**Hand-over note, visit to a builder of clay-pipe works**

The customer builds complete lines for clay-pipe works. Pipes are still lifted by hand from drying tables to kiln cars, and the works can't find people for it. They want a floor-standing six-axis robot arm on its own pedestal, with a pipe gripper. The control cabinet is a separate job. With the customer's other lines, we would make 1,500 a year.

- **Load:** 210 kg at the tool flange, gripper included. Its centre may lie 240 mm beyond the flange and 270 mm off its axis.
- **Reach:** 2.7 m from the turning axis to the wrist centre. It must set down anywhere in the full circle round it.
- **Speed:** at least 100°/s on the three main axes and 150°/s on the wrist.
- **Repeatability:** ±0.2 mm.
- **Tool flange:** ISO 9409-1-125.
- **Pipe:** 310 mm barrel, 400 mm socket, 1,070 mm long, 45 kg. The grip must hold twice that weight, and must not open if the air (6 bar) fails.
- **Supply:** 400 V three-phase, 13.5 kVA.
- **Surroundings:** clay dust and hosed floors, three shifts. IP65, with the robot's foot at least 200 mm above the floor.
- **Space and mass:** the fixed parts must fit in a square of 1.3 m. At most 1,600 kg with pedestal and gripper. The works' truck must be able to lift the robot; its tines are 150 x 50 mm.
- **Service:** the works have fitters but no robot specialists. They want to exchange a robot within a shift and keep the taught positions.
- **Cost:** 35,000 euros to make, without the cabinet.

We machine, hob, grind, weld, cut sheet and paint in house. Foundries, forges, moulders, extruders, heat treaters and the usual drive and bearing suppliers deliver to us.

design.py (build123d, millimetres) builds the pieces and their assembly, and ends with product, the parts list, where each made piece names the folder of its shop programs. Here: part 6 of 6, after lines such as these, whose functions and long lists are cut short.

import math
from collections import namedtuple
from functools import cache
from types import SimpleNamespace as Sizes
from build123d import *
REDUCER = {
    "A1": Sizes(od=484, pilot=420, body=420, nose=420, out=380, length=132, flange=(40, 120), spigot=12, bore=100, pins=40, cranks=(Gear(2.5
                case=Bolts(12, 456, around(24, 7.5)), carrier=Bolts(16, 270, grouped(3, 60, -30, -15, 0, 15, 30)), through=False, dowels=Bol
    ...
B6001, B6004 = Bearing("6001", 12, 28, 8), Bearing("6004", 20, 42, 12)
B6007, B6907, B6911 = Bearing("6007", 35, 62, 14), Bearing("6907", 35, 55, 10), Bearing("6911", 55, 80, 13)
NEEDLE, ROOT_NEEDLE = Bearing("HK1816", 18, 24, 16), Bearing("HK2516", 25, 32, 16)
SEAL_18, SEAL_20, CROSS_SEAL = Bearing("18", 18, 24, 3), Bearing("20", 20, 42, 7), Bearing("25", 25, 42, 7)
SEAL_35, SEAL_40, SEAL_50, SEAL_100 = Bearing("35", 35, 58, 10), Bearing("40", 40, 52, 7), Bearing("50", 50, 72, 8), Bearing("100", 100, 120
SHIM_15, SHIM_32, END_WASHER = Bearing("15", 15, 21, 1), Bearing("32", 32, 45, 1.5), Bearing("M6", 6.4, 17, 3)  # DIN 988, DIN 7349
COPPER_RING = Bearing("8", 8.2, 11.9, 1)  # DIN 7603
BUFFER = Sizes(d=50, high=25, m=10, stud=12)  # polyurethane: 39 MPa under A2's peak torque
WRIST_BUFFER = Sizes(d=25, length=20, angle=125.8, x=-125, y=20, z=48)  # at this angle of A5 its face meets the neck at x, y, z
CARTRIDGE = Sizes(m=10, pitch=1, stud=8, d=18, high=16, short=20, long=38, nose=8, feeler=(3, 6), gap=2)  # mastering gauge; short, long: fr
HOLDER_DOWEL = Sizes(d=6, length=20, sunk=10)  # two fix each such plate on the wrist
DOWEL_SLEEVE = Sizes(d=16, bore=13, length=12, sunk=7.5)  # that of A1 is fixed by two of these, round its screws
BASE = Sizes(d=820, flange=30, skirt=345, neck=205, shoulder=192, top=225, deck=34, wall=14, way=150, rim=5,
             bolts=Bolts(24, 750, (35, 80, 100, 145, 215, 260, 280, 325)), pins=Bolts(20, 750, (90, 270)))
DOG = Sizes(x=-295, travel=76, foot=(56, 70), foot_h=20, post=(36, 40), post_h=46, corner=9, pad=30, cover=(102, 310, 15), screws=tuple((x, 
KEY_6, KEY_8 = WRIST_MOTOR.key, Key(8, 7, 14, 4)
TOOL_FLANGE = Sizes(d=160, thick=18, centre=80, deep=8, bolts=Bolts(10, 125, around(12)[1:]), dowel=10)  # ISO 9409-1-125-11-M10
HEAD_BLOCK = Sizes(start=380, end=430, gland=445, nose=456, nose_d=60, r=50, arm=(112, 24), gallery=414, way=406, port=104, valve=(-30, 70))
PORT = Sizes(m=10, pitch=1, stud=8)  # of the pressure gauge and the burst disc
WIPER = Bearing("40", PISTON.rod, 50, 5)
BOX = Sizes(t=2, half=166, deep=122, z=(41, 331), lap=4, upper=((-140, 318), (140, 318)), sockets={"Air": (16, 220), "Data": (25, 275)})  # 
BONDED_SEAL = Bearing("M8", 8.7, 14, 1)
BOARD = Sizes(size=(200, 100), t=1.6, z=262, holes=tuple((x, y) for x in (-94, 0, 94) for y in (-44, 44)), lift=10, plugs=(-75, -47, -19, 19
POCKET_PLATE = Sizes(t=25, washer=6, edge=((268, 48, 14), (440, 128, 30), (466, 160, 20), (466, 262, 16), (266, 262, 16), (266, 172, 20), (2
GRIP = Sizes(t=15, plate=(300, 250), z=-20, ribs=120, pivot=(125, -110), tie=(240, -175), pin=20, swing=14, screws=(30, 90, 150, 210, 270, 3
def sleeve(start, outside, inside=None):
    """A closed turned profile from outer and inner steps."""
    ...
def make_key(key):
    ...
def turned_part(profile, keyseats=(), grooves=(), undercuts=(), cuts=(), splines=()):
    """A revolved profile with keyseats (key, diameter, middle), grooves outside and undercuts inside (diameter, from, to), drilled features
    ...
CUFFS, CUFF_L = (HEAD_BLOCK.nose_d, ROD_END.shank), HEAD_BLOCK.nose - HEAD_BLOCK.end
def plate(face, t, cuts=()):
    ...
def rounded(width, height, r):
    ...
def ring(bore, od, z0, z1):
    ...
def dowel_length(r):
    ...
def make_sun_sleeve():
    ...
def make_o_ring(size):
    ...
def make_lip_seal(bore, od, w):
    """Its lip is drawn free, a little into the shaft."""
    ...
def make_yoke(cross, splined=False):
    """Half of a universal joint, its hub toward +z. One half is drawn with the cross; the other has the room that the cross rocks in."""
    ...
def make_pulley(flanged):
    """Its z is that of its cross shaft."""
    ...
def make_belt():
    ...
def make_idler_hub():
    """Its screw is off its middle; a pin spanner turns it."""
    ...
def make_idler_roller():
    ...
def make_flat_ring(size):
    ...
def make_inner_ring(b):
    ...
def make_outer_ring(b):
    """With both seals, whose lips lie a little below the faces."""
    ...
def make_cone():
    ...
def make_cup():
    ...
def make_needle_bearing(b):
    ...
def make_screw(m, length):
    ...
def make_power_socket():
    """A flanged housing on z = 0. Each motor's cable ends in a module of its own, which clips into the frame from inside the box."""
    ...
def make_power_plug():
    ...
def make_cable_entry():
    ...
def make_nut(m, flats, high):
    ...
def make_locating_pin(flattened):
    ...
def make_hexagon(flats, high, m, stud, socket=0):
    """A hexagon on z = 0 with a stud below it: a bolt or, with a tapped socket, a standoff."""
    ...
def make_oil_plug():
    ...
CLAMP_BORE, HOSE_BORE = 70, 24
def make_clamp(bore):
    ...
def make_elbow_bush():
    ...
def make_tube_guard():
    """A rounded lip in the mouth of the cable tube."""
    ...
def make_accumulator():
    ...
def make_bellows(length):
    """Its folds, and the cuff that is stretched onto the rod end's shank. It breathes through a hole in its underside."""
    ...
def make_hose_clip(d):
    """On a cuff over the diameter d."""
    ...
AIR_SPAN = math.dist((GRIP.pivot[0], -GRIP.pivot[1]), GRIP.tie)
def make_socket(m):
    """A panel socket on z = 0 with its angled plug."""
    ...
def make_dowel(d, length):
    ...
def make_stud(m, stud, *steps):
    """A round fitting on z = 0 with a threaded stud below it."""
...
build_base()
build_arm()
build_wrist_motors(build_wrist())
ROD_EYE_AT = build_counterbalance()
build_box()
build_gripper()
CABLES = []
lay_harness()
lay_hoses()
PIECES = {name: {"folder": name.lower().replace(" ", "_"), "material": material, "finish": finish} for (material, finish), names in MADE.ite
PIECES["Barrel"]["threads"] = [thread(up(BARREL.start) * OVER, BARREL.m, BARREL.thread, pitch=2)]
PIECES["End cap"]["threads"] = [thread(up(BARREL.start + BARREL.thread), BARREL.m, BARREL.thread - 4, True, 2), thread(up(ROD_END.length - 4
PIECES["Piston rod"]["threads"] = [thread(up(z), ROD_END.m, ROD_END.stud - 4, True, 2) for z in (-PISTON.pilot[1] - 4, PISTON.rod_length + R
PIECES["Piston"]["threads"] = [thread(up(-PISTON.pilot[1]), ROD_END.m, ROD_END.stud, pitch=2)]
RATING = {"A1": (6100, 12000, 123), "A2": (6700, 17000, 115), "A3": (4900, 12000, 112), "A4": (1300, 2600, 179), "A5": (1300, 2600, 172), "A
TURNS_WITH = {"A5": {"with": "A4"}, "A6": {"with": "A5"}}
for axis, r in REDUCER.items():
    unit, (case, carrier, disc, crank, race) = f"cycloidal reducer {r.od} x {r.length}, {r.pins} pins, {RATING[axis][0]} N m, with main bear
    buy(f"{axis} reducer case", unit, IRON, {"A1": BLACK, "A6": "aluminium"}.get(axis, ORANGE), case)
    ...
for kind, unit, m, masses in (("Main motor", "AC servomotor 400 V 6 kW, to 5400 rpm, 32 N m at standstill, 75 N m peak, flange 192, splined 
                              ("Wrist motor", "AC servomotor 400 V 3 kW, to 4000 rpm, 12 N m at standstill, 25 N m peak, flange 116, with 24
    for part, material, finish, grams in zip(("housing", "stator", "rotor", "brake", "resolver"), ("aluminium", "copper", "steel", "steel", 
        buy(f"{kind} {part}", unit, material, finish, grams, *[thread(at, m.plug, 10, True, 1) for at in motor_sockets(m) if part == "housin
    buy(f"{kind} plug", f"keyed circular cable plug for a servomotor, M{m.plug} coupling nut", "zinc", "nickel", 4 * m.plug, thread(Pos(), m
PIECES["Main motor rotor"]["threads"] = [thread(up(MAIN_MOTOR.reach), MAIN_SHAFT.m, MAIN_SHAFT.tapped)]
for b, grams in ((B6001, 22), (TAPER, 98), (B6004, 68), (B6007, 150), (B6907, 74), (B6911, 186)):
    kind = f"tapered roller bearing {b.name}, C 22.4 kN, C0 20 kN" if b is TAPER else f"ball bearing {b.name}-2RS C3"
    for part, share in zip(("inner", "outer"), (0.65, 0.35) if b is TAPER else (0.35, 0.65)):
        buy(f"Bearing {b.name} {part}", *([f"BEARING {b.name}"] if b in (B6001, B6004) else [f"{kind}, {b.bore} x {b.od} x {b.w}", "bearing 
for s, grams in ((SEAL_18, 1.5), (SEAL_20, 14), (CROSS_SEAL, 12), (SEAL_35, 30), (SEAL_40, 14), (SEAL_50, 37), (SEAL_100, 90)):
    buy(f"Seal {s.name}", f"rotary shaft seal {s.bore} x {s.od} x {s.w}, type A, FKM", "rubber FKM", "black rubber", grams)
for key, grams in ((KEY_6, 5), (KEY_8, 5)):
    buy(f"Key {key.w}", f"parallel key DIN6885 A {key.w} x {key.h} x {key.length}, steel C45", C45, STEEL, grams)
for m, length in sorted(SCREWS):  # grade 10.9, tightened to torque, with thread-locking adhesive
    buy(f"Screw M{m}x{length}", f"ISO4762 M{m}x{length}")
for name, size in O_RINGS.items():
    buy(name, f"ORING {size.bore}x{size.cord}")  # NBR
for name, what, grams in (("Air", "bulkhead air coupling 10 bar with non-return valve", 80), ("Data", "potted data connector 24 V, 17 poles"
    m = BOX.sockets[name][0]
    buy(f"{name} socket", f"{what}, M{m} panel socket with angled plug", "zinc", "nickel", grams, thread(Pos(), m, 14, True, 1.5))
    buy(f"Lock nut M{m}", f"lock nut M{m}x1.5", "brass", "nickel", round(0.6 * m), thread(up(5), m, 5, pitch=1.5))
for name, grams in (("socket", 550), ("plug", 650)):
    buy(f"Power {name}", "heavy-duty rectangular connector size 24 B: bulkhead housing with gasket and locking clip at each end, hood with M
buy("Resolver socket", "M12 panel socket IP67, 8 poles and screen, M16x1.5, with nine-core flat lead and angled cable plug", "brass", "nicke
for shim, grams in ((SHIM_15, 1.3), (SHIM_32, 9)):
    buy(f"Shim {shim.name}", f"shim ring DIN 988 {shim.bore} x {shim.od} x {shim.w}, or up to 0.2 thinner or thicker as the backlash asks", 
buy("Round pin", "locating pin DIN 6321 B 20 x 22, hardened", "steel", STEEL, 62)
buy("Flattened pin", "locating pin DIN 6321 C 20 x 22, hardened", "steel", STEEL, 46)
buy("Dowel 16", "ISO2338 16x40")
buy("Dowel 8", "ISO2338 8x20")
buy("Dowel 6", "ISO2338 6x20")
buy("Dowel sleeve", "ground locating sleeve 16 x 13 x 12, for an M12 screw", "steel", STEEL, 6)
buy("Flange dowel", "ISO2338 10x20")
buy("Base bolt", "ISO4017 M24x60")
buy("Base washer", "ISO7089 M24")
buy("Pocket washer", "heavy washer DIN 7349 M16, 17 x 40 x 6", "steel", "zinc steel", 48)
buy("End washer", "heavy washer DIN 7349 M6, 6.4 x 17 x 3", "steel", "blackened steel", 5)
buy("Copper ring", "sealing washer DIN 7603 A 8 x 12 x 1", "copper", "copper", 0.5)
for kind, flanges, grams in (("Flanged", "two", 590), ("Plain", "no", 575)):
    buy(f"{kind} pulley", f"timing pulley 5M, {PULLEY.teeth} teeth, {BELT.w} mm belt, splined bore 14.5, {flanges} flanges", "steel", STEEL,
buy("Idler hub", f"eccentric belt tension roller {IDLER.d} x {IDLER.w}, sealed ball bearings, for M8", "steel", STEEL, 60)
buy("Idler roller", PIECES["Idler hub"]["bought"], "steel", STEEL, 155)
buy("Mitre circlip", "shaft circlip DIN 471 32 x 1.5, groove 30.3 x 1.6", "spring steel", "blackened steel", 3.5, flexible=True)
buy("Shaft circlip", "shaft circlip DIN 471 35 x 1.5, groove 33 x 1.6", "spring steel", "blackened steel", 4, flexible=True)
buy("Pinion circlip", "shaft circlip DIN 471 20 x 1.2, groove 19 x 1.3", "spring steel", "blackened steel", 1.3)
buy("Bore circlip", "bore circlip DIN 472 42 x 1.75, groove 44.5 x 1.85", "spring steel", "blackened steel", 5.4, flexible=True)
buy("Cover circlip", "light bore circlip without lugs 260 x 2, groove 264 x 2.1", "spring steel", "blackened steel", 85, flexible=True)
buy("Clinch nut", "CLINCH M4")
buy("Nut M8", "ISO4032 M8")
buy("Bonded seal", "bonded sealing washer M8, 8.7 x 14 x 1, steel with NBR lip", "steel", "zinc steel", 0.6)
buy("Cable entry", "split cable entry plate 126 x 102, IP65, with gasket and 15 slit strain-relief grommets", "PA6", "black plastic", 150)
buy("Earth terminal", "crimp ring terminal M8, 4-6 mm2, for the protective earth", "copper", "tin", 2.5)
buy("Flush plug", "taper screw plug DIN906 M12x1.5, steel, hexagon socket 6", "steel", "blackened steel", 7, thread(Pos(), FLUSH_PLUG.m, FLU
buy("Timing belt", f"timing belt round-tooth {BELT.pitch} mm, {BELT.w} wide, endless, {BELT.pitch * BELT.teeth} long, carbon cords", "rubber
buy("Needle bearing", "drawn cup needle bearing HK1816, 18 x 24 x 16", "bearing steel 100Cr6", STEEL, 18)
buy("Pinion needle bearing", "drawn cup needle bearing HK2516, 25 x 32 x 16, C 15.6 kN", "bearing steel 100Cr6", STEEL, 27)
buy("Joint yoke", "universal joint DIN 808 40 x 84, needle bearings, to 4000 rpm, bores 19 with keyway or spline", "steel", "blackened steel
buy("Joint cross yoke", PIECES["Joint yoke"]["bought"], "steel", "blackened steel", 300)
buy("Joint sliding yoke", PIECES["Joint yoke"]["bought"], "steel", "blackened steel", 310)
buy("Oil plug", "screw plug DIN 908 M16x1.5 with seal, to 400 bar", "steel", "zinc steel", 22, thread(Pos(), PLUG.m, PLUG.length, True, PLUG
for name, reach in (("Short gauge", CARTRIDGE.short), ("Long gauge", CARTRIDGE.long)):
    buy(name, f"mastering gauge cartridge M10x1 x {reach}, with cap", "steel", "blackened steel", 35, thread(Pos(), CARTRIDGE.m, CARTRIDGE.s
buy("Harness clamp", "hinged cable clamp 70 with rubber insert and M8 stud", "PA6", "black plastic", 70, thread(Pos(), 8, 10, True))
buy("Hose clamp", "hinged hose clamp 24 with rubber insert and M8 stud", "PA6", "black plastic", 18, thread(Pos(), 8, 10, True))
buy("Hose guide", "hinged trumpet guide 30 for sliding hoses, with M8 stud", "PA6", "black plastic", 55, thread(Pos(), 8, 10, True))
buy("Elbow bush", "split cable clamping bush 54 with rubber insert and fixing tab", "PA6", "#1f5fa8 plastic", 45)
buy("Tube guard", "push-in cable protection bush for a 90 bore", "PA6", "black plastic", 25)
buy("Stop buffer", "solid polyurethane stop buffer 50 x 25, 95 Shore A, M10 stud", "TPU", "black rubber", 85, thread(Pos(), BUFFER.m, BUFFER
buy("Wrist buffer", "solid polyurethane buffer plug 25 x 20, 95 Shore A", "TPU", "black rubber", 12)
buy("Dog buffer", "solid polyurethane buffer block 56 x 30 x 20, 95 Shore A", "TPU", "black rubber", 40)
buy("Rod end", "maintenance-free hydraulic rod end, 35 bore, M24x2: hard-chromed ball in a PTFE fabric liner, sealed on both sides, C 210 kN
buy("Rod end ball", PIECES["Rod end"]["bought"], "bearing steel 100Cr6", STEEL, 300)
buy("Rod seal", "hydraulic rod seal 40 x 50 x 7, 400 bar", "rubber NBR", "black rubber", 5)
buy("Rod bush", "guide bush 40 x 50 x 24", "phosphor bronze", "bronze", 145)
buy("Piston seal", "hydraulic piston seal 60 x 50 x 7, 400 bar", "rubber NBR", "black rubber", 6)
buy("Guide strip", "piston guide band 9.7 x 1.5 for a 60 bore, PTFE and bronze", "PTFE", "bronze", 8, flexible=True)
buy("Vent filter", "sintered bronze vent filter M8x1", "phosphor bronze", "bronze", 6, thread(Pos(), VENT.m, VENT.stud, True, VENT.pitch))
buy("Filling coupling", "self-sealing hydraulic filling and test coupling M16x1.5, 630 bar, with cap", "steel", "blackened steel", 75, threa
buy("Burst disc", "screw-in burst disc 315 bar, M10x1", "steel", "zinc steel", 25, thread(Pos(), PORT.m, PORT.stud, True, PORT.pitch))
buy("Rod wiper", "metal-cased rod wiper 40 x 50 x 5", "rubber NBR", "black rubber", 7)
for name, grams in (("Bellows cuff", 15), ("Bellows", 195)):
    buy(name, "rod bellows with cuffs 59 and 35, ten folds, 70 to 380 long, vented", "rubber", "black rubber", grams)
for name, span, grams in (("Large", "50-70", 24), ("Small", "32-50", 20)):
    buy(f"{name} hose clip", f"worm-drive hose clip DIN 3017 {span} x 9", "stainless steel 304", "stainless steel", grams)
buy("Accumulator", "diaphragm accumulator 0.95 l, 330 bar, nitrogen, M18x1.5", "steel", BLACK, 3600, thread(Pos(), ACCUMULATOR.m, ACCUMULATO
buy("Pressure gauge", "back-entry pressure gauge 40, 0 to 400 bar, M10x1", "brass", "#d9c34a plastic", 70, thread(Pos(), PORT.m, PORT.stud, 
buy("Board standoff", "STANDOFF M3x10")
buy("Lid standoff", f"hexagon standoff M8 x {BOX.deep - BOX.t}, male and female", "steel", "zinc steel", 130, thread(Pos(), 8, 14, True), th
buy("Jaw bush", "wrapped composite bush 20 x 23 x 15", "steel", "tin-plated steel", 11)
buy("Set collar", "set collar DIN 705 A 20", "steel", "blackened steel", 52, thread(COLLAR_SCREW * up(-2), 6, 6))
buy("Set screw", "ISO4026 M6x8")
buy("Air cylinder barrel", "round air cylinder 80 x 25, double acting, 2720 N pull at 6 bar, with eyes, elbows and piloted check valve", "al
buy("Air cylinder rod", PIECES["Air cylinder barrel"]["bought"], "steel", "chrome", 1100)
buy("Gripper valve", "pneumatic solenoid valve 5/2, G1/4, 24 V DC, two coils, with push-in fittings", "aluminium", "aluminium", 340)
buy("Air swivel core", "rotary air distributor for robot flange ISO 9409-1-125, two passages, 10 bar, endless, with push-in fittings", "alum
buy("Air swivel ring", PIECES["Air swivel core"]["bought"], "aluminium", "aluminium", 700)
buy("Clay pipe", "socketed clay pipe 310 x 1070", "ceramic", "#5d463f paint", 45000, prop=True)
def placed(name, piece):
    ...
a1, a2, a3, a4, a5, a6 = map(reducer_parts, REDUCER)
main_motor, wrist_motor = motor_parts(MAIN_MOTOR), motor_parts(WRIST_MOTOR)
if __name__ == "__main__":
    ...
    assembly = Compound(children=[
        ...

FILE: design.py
        *placed("Bellows", make_bellows(BELLOWS_L)),  # Bellows
        *placed("Large hose clip", make_hose_clip(CUFFS[0])),  # Large hose clip
        *placed("Small hose clip", make_hose_clip(CUFFS[1])),  # Small hose clip
        *placed("Rod wiper", make_lip_seal(*WIPER[1:])),  # Rod wiper
        *placed("Accumulator", make_accumulator()),  # Accumulator
        *placed("Pressure gauge", make_stud(PORT.m, PORT.stud, (14, 10), (40, 32))),  # Pressure gauge
        *placed("Flanged pulley", make_pulley(True)),  # Flanged pulley
        *placed("Plain pulley", make_pulley(False)),  # Plain pulley
        *placed("Timing belt", make_belt()),  # Timing belt
        *placed("Idler hub", make_idler_hub()),  # Idler hub
        *placed("Idler roller", make_idler_roller()),  # Idler roller
        *placed("Joint yoke", make_yoke(False)),  # Joint yoke
        *placed("Joint cross yoke", make_yoke(True)),  # Joint cross yoke
        *placed("Joint sliding yoke", make_yoke(True, True)),  # Joint sliding yoke
        *placed("Needle bearing", make_needle_bearing(NEEDLE)),  # Needle bearing
        *placed("Pinion needle bearing", make_needle_bearing(ROOT_NEEDLE)),  # Pinion needle bearing
        *placed("Oil plug", make_oil_plug()),  # Oil plug
        *placed("Short gauge", make_gauge(CARTRIDGE.short)),  # Short gauge
        *placed("Long gauge", make_gauge(CARTRIDGE.long)),  # Long gauge
        *placed("Harness clamp", make_clamp(CLAMP_BORE)),  # Harness clamp
        *placed("Elbow bush", make_elbow_bush()),  # Elbow bush
        *placed("Tube guard", make_tube_guard()),  # Tube guard
        *placed("Stop buffer", make_stud(BUFFER.m, BUFFER.stud, (BUFFER.d, BUFFER.high))),  # Stop buffer
        *placed("Dog buffer", plate(rounded(DOG.foot[0], DOG.pad, DOG.corner), DOG.foot_h)),  # Dog buffer
        *placed("Wrist buffer", turned_part(sleeve(-WRIST_BUFFER.length, [(WRIST_BUFFER.d + 0.3, 0)]))),  # Wrist buffer
        *placed("Round pin", make_locating_pin(False)),  # Round pin
        *placed("Flattened pin", make_locating_pin(True)),  # Flattened pin
        *placed("Dowel 16", make_dowel(16, dowel_length(REDUCER["A1"]))),  # Dowel 16
        *placed("Dowel 8", make_dowel(8, dowel_length(REDUCER["A4"]))),  # Dowel 8
        *placed("Dowel 6", make_dowel(HOLDER_DOWEL.d, HOLDER_DOWEL.length)),  # Dowel 6
        *placed("Dowel sleeve", turned_part(sleeve(0, [(DOWEL_SLEEVE.d, DOWEL_SLEEVE.length)], [(DOWEL_SLEEVE.bore, DOWEL_SLEEVE.length)]))),  # Dowel sleeve
        *placed("Flange dowel", make_dowel(TOOL_FLANGE.dowel, 20)),  # Flange dowel
        *placed("Base bolt", make_hexagon(36, 15, BASE.bolts.m, 60)),  # Base bolt
        *placed("Base washer", ring(25, 44, 0, 4)),  # Base washer
        *placed("Pocket washer", ring(17, 40, 0, POCKET_PLATE.washer)),  # Pocket washer
        *placed("End washer", make_flat_ring(END_WASHER)),  # End washer
        *placed("Copper ring", make_flat_ring(COPPER_RING)),  # Copper ring
        *placed("Shim 15", make_flat_ring(SHIM_15)),  # Shim 15
        *placed("Shim 32", make_flat_ring(SHIM_32)),  # Shim 32
        *placed("Board standoff", ring(3, 4.2, 0, BOARD.lift)),  # Board standoff
        *placed("Lid standoff", make_hexagon(13, BOX.deep - BOX.t, 8, 14, 18)),  # Lid standoff
        *placed("A1 reducer sun", make_sun_sleeve()),  # A1 reducer sun
        *placed("A1 reducer case", a1.case),  # A1 reducer case
        *placed("A1 reducer carrier", a1.carrier),  # A1 reducer carrier
        *placed("A1 reducer seal", a1.seal),  # A1 reducer seal
        *placed("A1 reducer O-ring", a1.o_ring),  # A1 reducer O-ring
        *placed("A1 reducer main bearing", a1.race),  # A1 reducer main bearing
        *placed("A1 reducer crank", a1.crank),  # A1 reducer crank
        *placed("A1 reducer disc", a1.disc),  # A1 reducer disc
        *placed("A2 reducer case", a2.case),  # A2 reducer case
        *placed("A2 reducer carrier", a2.carrier),  # A2 reducer carrier
        *placed("A2 reducer seal", a2.seal),  # A2 reducer seal
        *placed("A2 reducer O-ring", a2.o_ring),  # A2 reducer O-ring
        *placed("A2 reducer main bearing", a2.race),  # A2 reducer main bearing
        *placed("A2 reducer crank", a2.crank),  # A2 reducer crank
        *placed("A2 reducer disc", a2.disc),  # A2 reducer disc
        *placed("A3 reducer case", a3.case),  # A3 reducer case
        *placed("A3 reducer carrier", a3.carrier),  # A3 reducer carrier
        *placed("A3 reducer seal", a3.seal),  # A3 reducer seal
        *placed("A3 reducer O-ring", a3.o_ring),  # A3 reducer O-ring
        *placed("A3 reducer main bearing", a3.race),  # A3 reducer main bearing
        *placed("A3 reducer crank", a3.crank),  # A3 reducer crank
        *placed("A3 reducer disc", a3.disc),  # A3 reducer disc
        *placed("A4 reducer case", a4.case),  # A4 reducer case
        *placed("A4 reducer carrier", a4.carrier),  # A4 reducer carrier
        *placed("A4 reducer seal", a4.seal),  # A4 reducer seal
        *placed("A4 reducer O-ring", a4.o_ring),  # A4 reducer O-ring
        *placed("A4 reducer main bearing", a4.race),  # A4 reducer main bearing
        *placed("A4 reducer crank", a4.crank),  # A4 reducer crank
        *placed("A4 reducer disc", a4.disc),  # A4 reducer disc
        *placed("A5 reducer case", a5.case),  # A5 reducer case
        *placed("A5 reducer carrier", a5.carrier),  # A5 reducer carrier
        *placed("A5 reducer seal", a5.seal),  # A5 reducer seal
        *placed("A5 reducer O-ring", a5.o_ring),  # A5 reducer O-ring
        *placed("A5 reducer main bearing", a5.race),  # A5 reducer main bearing
        *placed("A5 reducer crank", a5.crank),  # A5 reducer crank
        *placed("A5 reducer disc", a5.disc),  # A5 reducer disc
        *placed("A6 reducer case", a6.case),  # A6 reducer case
        *placed("A6 reducer carrier", a6.carrier),  # A6 reducer carrier
        *placed("A6 reducer seal", a6.seal),  # A6 reducer seal
        *placed("A6 reducer O-ring", a6.o_ring),  # A6 reducer O-ring
        *placed("A6 reducer main bearing", a6.race),  # A6 reducer main bearing
        *placed("A6 reducer crank", a6.crank),  # A6 reducer crank
        *placed("A6 reducer disc", a6.disc),  # A6 reducer disc
        *placed("Main motor housing", main_motor.housing),  # Main motor housing
        *placed("Main motor stator", main_motor.stator),  # Main motor stator
        *placed("Main motor brake", main_motor.brake),  # Main motor brake
        *placed("Main motor resolver", main_motor.resolver),  # Main motor resolver
        *placed("Main motor rotor", main_motor.rotor),  # Main motor rotor
        *placed("Main motor plug", main_motor.plug),  # Main motor plug
        *placed("Wrist motor housing", wrist_motor.housing),  # Wrist motor housing
        *placed("Wrist motor stator", wrist_motor.stator),  # Wrist motor stator
        *placed("Wrist motor brake", wrist_motor.brake),  # Wrist motor brake
        *placed("Wrist motor resolver", wrist_motor.resolver),  # Wrist motor resolver
        *placed("Wrist motor rotor", wrist_motor.rotor),  # Wrist motor rotor
        *placed("Wrist motor plug", wrist_motor.plug),  # Wrist motor plug
        *placed("Bearing 6001 inner", make_inner_ring(B6001)),  # Bearing 6001 inner
        *placed("Bearing 6001 outer", make_outer_ring(B6001)),  # Bearing 6001 outer
        *placed("Bearing 30302 inner", make_cone()),  # Bearing 30302 inner
        *placed("Bearing 30302 outer", make_cup()),  # Bearing 30302 outer
        *placed("Bearing 6004 inner", make_inner_ring(B6004)),  # Bearing 6004 inner
        *placed("Bearing 6004 outer", make_outer_ring(B6004)),  # Bearing 6004 outer
        *placed("Bearing 6007 inner", make_inner_ring(B6007)),  # Bearing 6007 inner
        *placed("Bearing 6007 outer", make_outer_ring(B6007)),  # Bearing 6007 outer
        *placed("Bearing 6907 inner", make_inner_ring(B6907)),  # Bearing 6907 inner
        *placed("Bearing 6907 outer", make_outer_ring(B6907)),  # Bearing 6907 outer
        *placed("Bearing 6911 inner", make_inner_ring(B6911)),  # Bearing 6911 inner
        *placed("Bearing 6911 outer", make_outer_ring(B6911)),  # Bearing 6911 outer
        *placed("Seal 18", make_lip_seal(*SEAL_18[1:])),  # Seal 18
        *placed("Seal 20", make_lip_seal(*SEAL_20[1:])),  # Seal 20
        *placed("Seal 25", make_lip_seal(*CROSS_SEAL[1:])),  # Seal 25

        *placed("Seal 35", make_lip_seal(*SEAL_35[1:])),  # Seal 35
        *placed("Seal 40", make_lip_seal(*SEAL_40[1:])),  # Seal 40
        *placed("Seal 50", make_lip_seal(*SEAL_50[1:])),  # Seal 50
        *placed("Seal 100", make_lip_seal(*SEAL_100[1:])),  # Seal 100
        *placed("O-ring 26.5x2", make_o_ring(O_RINGS["O-ring 26.5x2"])),  # O-ring 26.5x2
        *placed("O-ring 50x3", make_o_ring(O_RINGS["O-ring 50x3"])),  # O-ring 50x3
        *placed("O-ring 70x3", make_o_ring(O_RINGS["O-ring 70x3"])),  # O-ring 70x3
        *placed("O-ring 80x3", make_o_ring(O_RINGS["O-ring 80x3"])),  # O-ring 80x3
        *placed("O-ring 106x3", make_o_ring(O_RINGS["O-ring 106x3"])),  # O-ring 106x3
        *placed("O-ring 123x2", make_o_ring(O_RINGS["O-ring 123x2"])),  # O-ring 123x2
        *placed("O-ring 220x3", make_o_ring(O_RINGS["O-ring 220x3"])),  # O-ring 220x3
        *placed("O-ring 256x2", make_o_ring(O_RINGS["O-ring 256x2"])),  # O-ring 256x2
        *placed("Key 6", make_key(KEY_6)),  # Key 6
        *placed("Key 8", make_key(KEY_8)),  # Key 8
        *placed("Power socket", make_power_socket()),  # Power socket
        *placed("Power plug", make_power_plug()),  # Power plug
        *placed("Air socket", make_socket(BOX.sockets["Air"][0])),  # Air socket
        *placed("Data socket", make_socket(BOX.sockets["Data"][0])),  # Data socket
        *placed("Lock nut M16", make_nut(16, 22, 5)),  # Lock nut M16
        *placed("Lock nut M25", make_nut(25, 31, 5)),  # Lock nut M25
        *placed("Nut M8", make_nut(8, 13, 6.8)),  # Nut M8
        *placed("Bonded seal", make_flat_ring(BONDED_SEAL)),  # Bonded seal
        *placed("Cable entry", make_cable_entry()),  # Cable entry
        *placed("Screw M3x6", make_screw(3, 6)),  # Screw M3x6
        *placed("Screw M4x10", make_screw(4, 10)),  # Screw M4x10
        *placed("Screw M4x20", make_screw(4, 20)),  # Screw M4x20
        *placed("Screw M4x30", make_screw(4, 30)),  # Screw M4x30
        *placed("Screw M5x20", make_screw(5, 20)),  # Screw M5x20
        *placed("Screw M6x16", make_screw(6, 16)),  # Screw M6x16
        *placed("Screw M6x25", make_screw(6, 25)),  # Screw M6x25
        *placed("Screw M8x12", make_screw(8, 12)),  # Screw M8x12
        *placed("Screw M8x16", make_screw(8, 16)),  # Screw M8x16
        *placed("Screw M8x25", make_screw(8, 25)),  # Screw M8x25
        *placed("Screw M8x30", make_screw(8, 30)),  # Screw M8x30
        *placed("Screw M8x40", make_screw(8, 40)),  # Screw M8x40
        *placed("Screw M8x55", make_screw(8, 55)),  # Screw M8x55
        *placed("Screw M8x80", make_screw(8, 80)),  # Screw M8x80
        *placed("Screw M10x20", make_screw(10, 20)),  # Screw M10x20
        *placed("Screw M10x30", make_screw(10, 30)),  # Screw M10x30
        *placed("Screw M10x35", make_screw(10, 35)),  # Screw M10x35
        *placed("Screw M10x45", make_screw(10, 45)),  # Screw M10x45
        *placed("Screw M10x50", make_screw(10, 50)),  # Screw M10x50
        *placed("Screw M10x55", make_screw(10, 55)),  # Screw M10x55
        *placed("Screw M10x70", make_screw(10, 70)),  # Screw M10x70
        *placed("Screw M10x170", make_screw(10, 170)),  # Screw M10x170
        *placed("Screw M12x35", make_screw(12, 35)),  # Screw M12x35
        *placed("Screw M12x100", make_screw(12, 100)),  # Screw M12x100
        *placed("Screw M12x110", make_screw(12, 110)),  # Screw M12x110
        *placed("Screw M12x120", make_screw(12, 120)),  # Screw M12x120
        *placed("Screw M16x50", make_screw(16, 50)),  # Screw M16x50
        *placed("Screw M16x60", make_screw(16, 60)),  # Screw M16x60
        *placed("Screw M16x140", make_screw(16, 140)),  # Screw M16x140
    ])

    product = {
        "name": "Six-axis industrial robot, 210 kg at 2.7 m, on a pedestal, with a pipe gripper",
        "yearly": 1500,
        "pieces": PIECES,
        "bodies": BODIES,
        "joins": JOINS,
        "joints": list(JOINTS.values()),
        "couples": COUPLES,
        "loops": [{"between": ["rod", "link arm"], "at": point(ROD_EYE_AT), "axis": way_of(ROD_EYE_AT)},
                  *({"between": [f"{side} rod", f"{side} jaw"], "at": point(at, AIR_SPAN, 0, 0), "axis": way_of(at)} for side, at in AIR_AT.items())],
        "springs": [{"copy": "Bellows-1", "from": ["cylinder", point(CYLINDER_AT, HEAD_BLOCK.nose, 0, 0)], "to": ["rod", point(CYLINDER_AT, HEAD_BLOCK.end + BELLOWS_L, 0, 0)]}],
        "drives": [*({"joint": axis, "by": [MOTORS[axis].stator, MOTORS[axis].rotor], "rated": rated, "peak": peak, "speed": speed, "brake": True, **TURNS_WITH.get(axis, {})}
                     for axis, (rated, peak, speed) in RATING.items()),
                   *({"joint": f"{side} jaw", "by": [f"Air cylinder barrel-{k}", f"Air cylinder rod-{k}"], "rated": 224, "peak": 224, "speed": 40} for k, side in enumerate(JAWS, 1))],
        "tools": [{"on": "Tool flange-1", "at": point(TOOL_AT), "payload_kg": 210}],
        # Supply, from the controller's cabinet (400 V three-phase, 13.5 kVA; its two-channel emergency stop cuts the six drives and drops the brakes):
        #   motor rail:  six servo channels, 0 to 400 V AC; A1 to A3 28 A (66 A peak) on 4 mm2, A4 to A6 8 A (17 A peak) on 1.5 mm2: Power socket, one module and one black cable for each motor
        #   earth:       6 mm2 from the Power socket to its own screw in the base, which bonds the box too; 6 mm2 from a second screw there to the link arm's;
        #                a core of each motor cable earths that motor and its link
        #   brake rail:  24 V DC, 6 A, from the cabinet's brake output: two cores of the same six cables
        #   logic rail:  24 V DC, 0.5 A, and the data line: Data socket, 8 mm cable to a Resolver socket on the board's hood
        #   resolvers and winding sensors: excited and read by the resolver board, one screened 8 mm cable of four twisted pairs from a Resolver socket to each motor
        #   gripper valve: 24 V DC, 0.2 A, from two outputs of the cabinet: Data socket, 6 mm lead
        #   air, 6 bar:  Air socket, blue hose to the valve, a grey twin hose to the swivel, four red hoses to the cylinders' check valves
        "cables": CABLES,
        "order": STEPS[0],
        "show": [
            {"move": {"A2": -22, "A3": 8, "A5": 12}, "seconds": 1},
            {"move": {"A1": -65, "A2": -56, "A3": 14, "A4": 35.5, "A5": 48, "A6": 67}, "seconds": 1.8},
            {"move": {"A1": 0, "A2": -22, "A3": 8, "A4": 0, "A5": 12, "A6": 0}, "seconds": 1.8},
            {"move": {"A2": 0, "A3": 0, "A5": 0}, "seconds": 1},
            {"move": {"near jaw": GRIP.swing, "far jaw": GRIP.swing}, "seconds": 0.5},
            {"move": {"near jaw": 0, "far jaw": 0}, "seconds": 0.5},
        ],
        "stands": False,
        "mounted": [f"Pedestal foot-{k}" for k in range(1, 5)],
        "spec": {
            "grams": 1390000,  # 1070 kg of robot; pedestal 260 kg and gripper 60 kg are estimates
            "volts": 400, "watts": 13500, "ip": 65,
            "mates": [["Tool flange-1", f"PCD {TOOL_FLANGE.bolts.circle}"]],
        },
    }
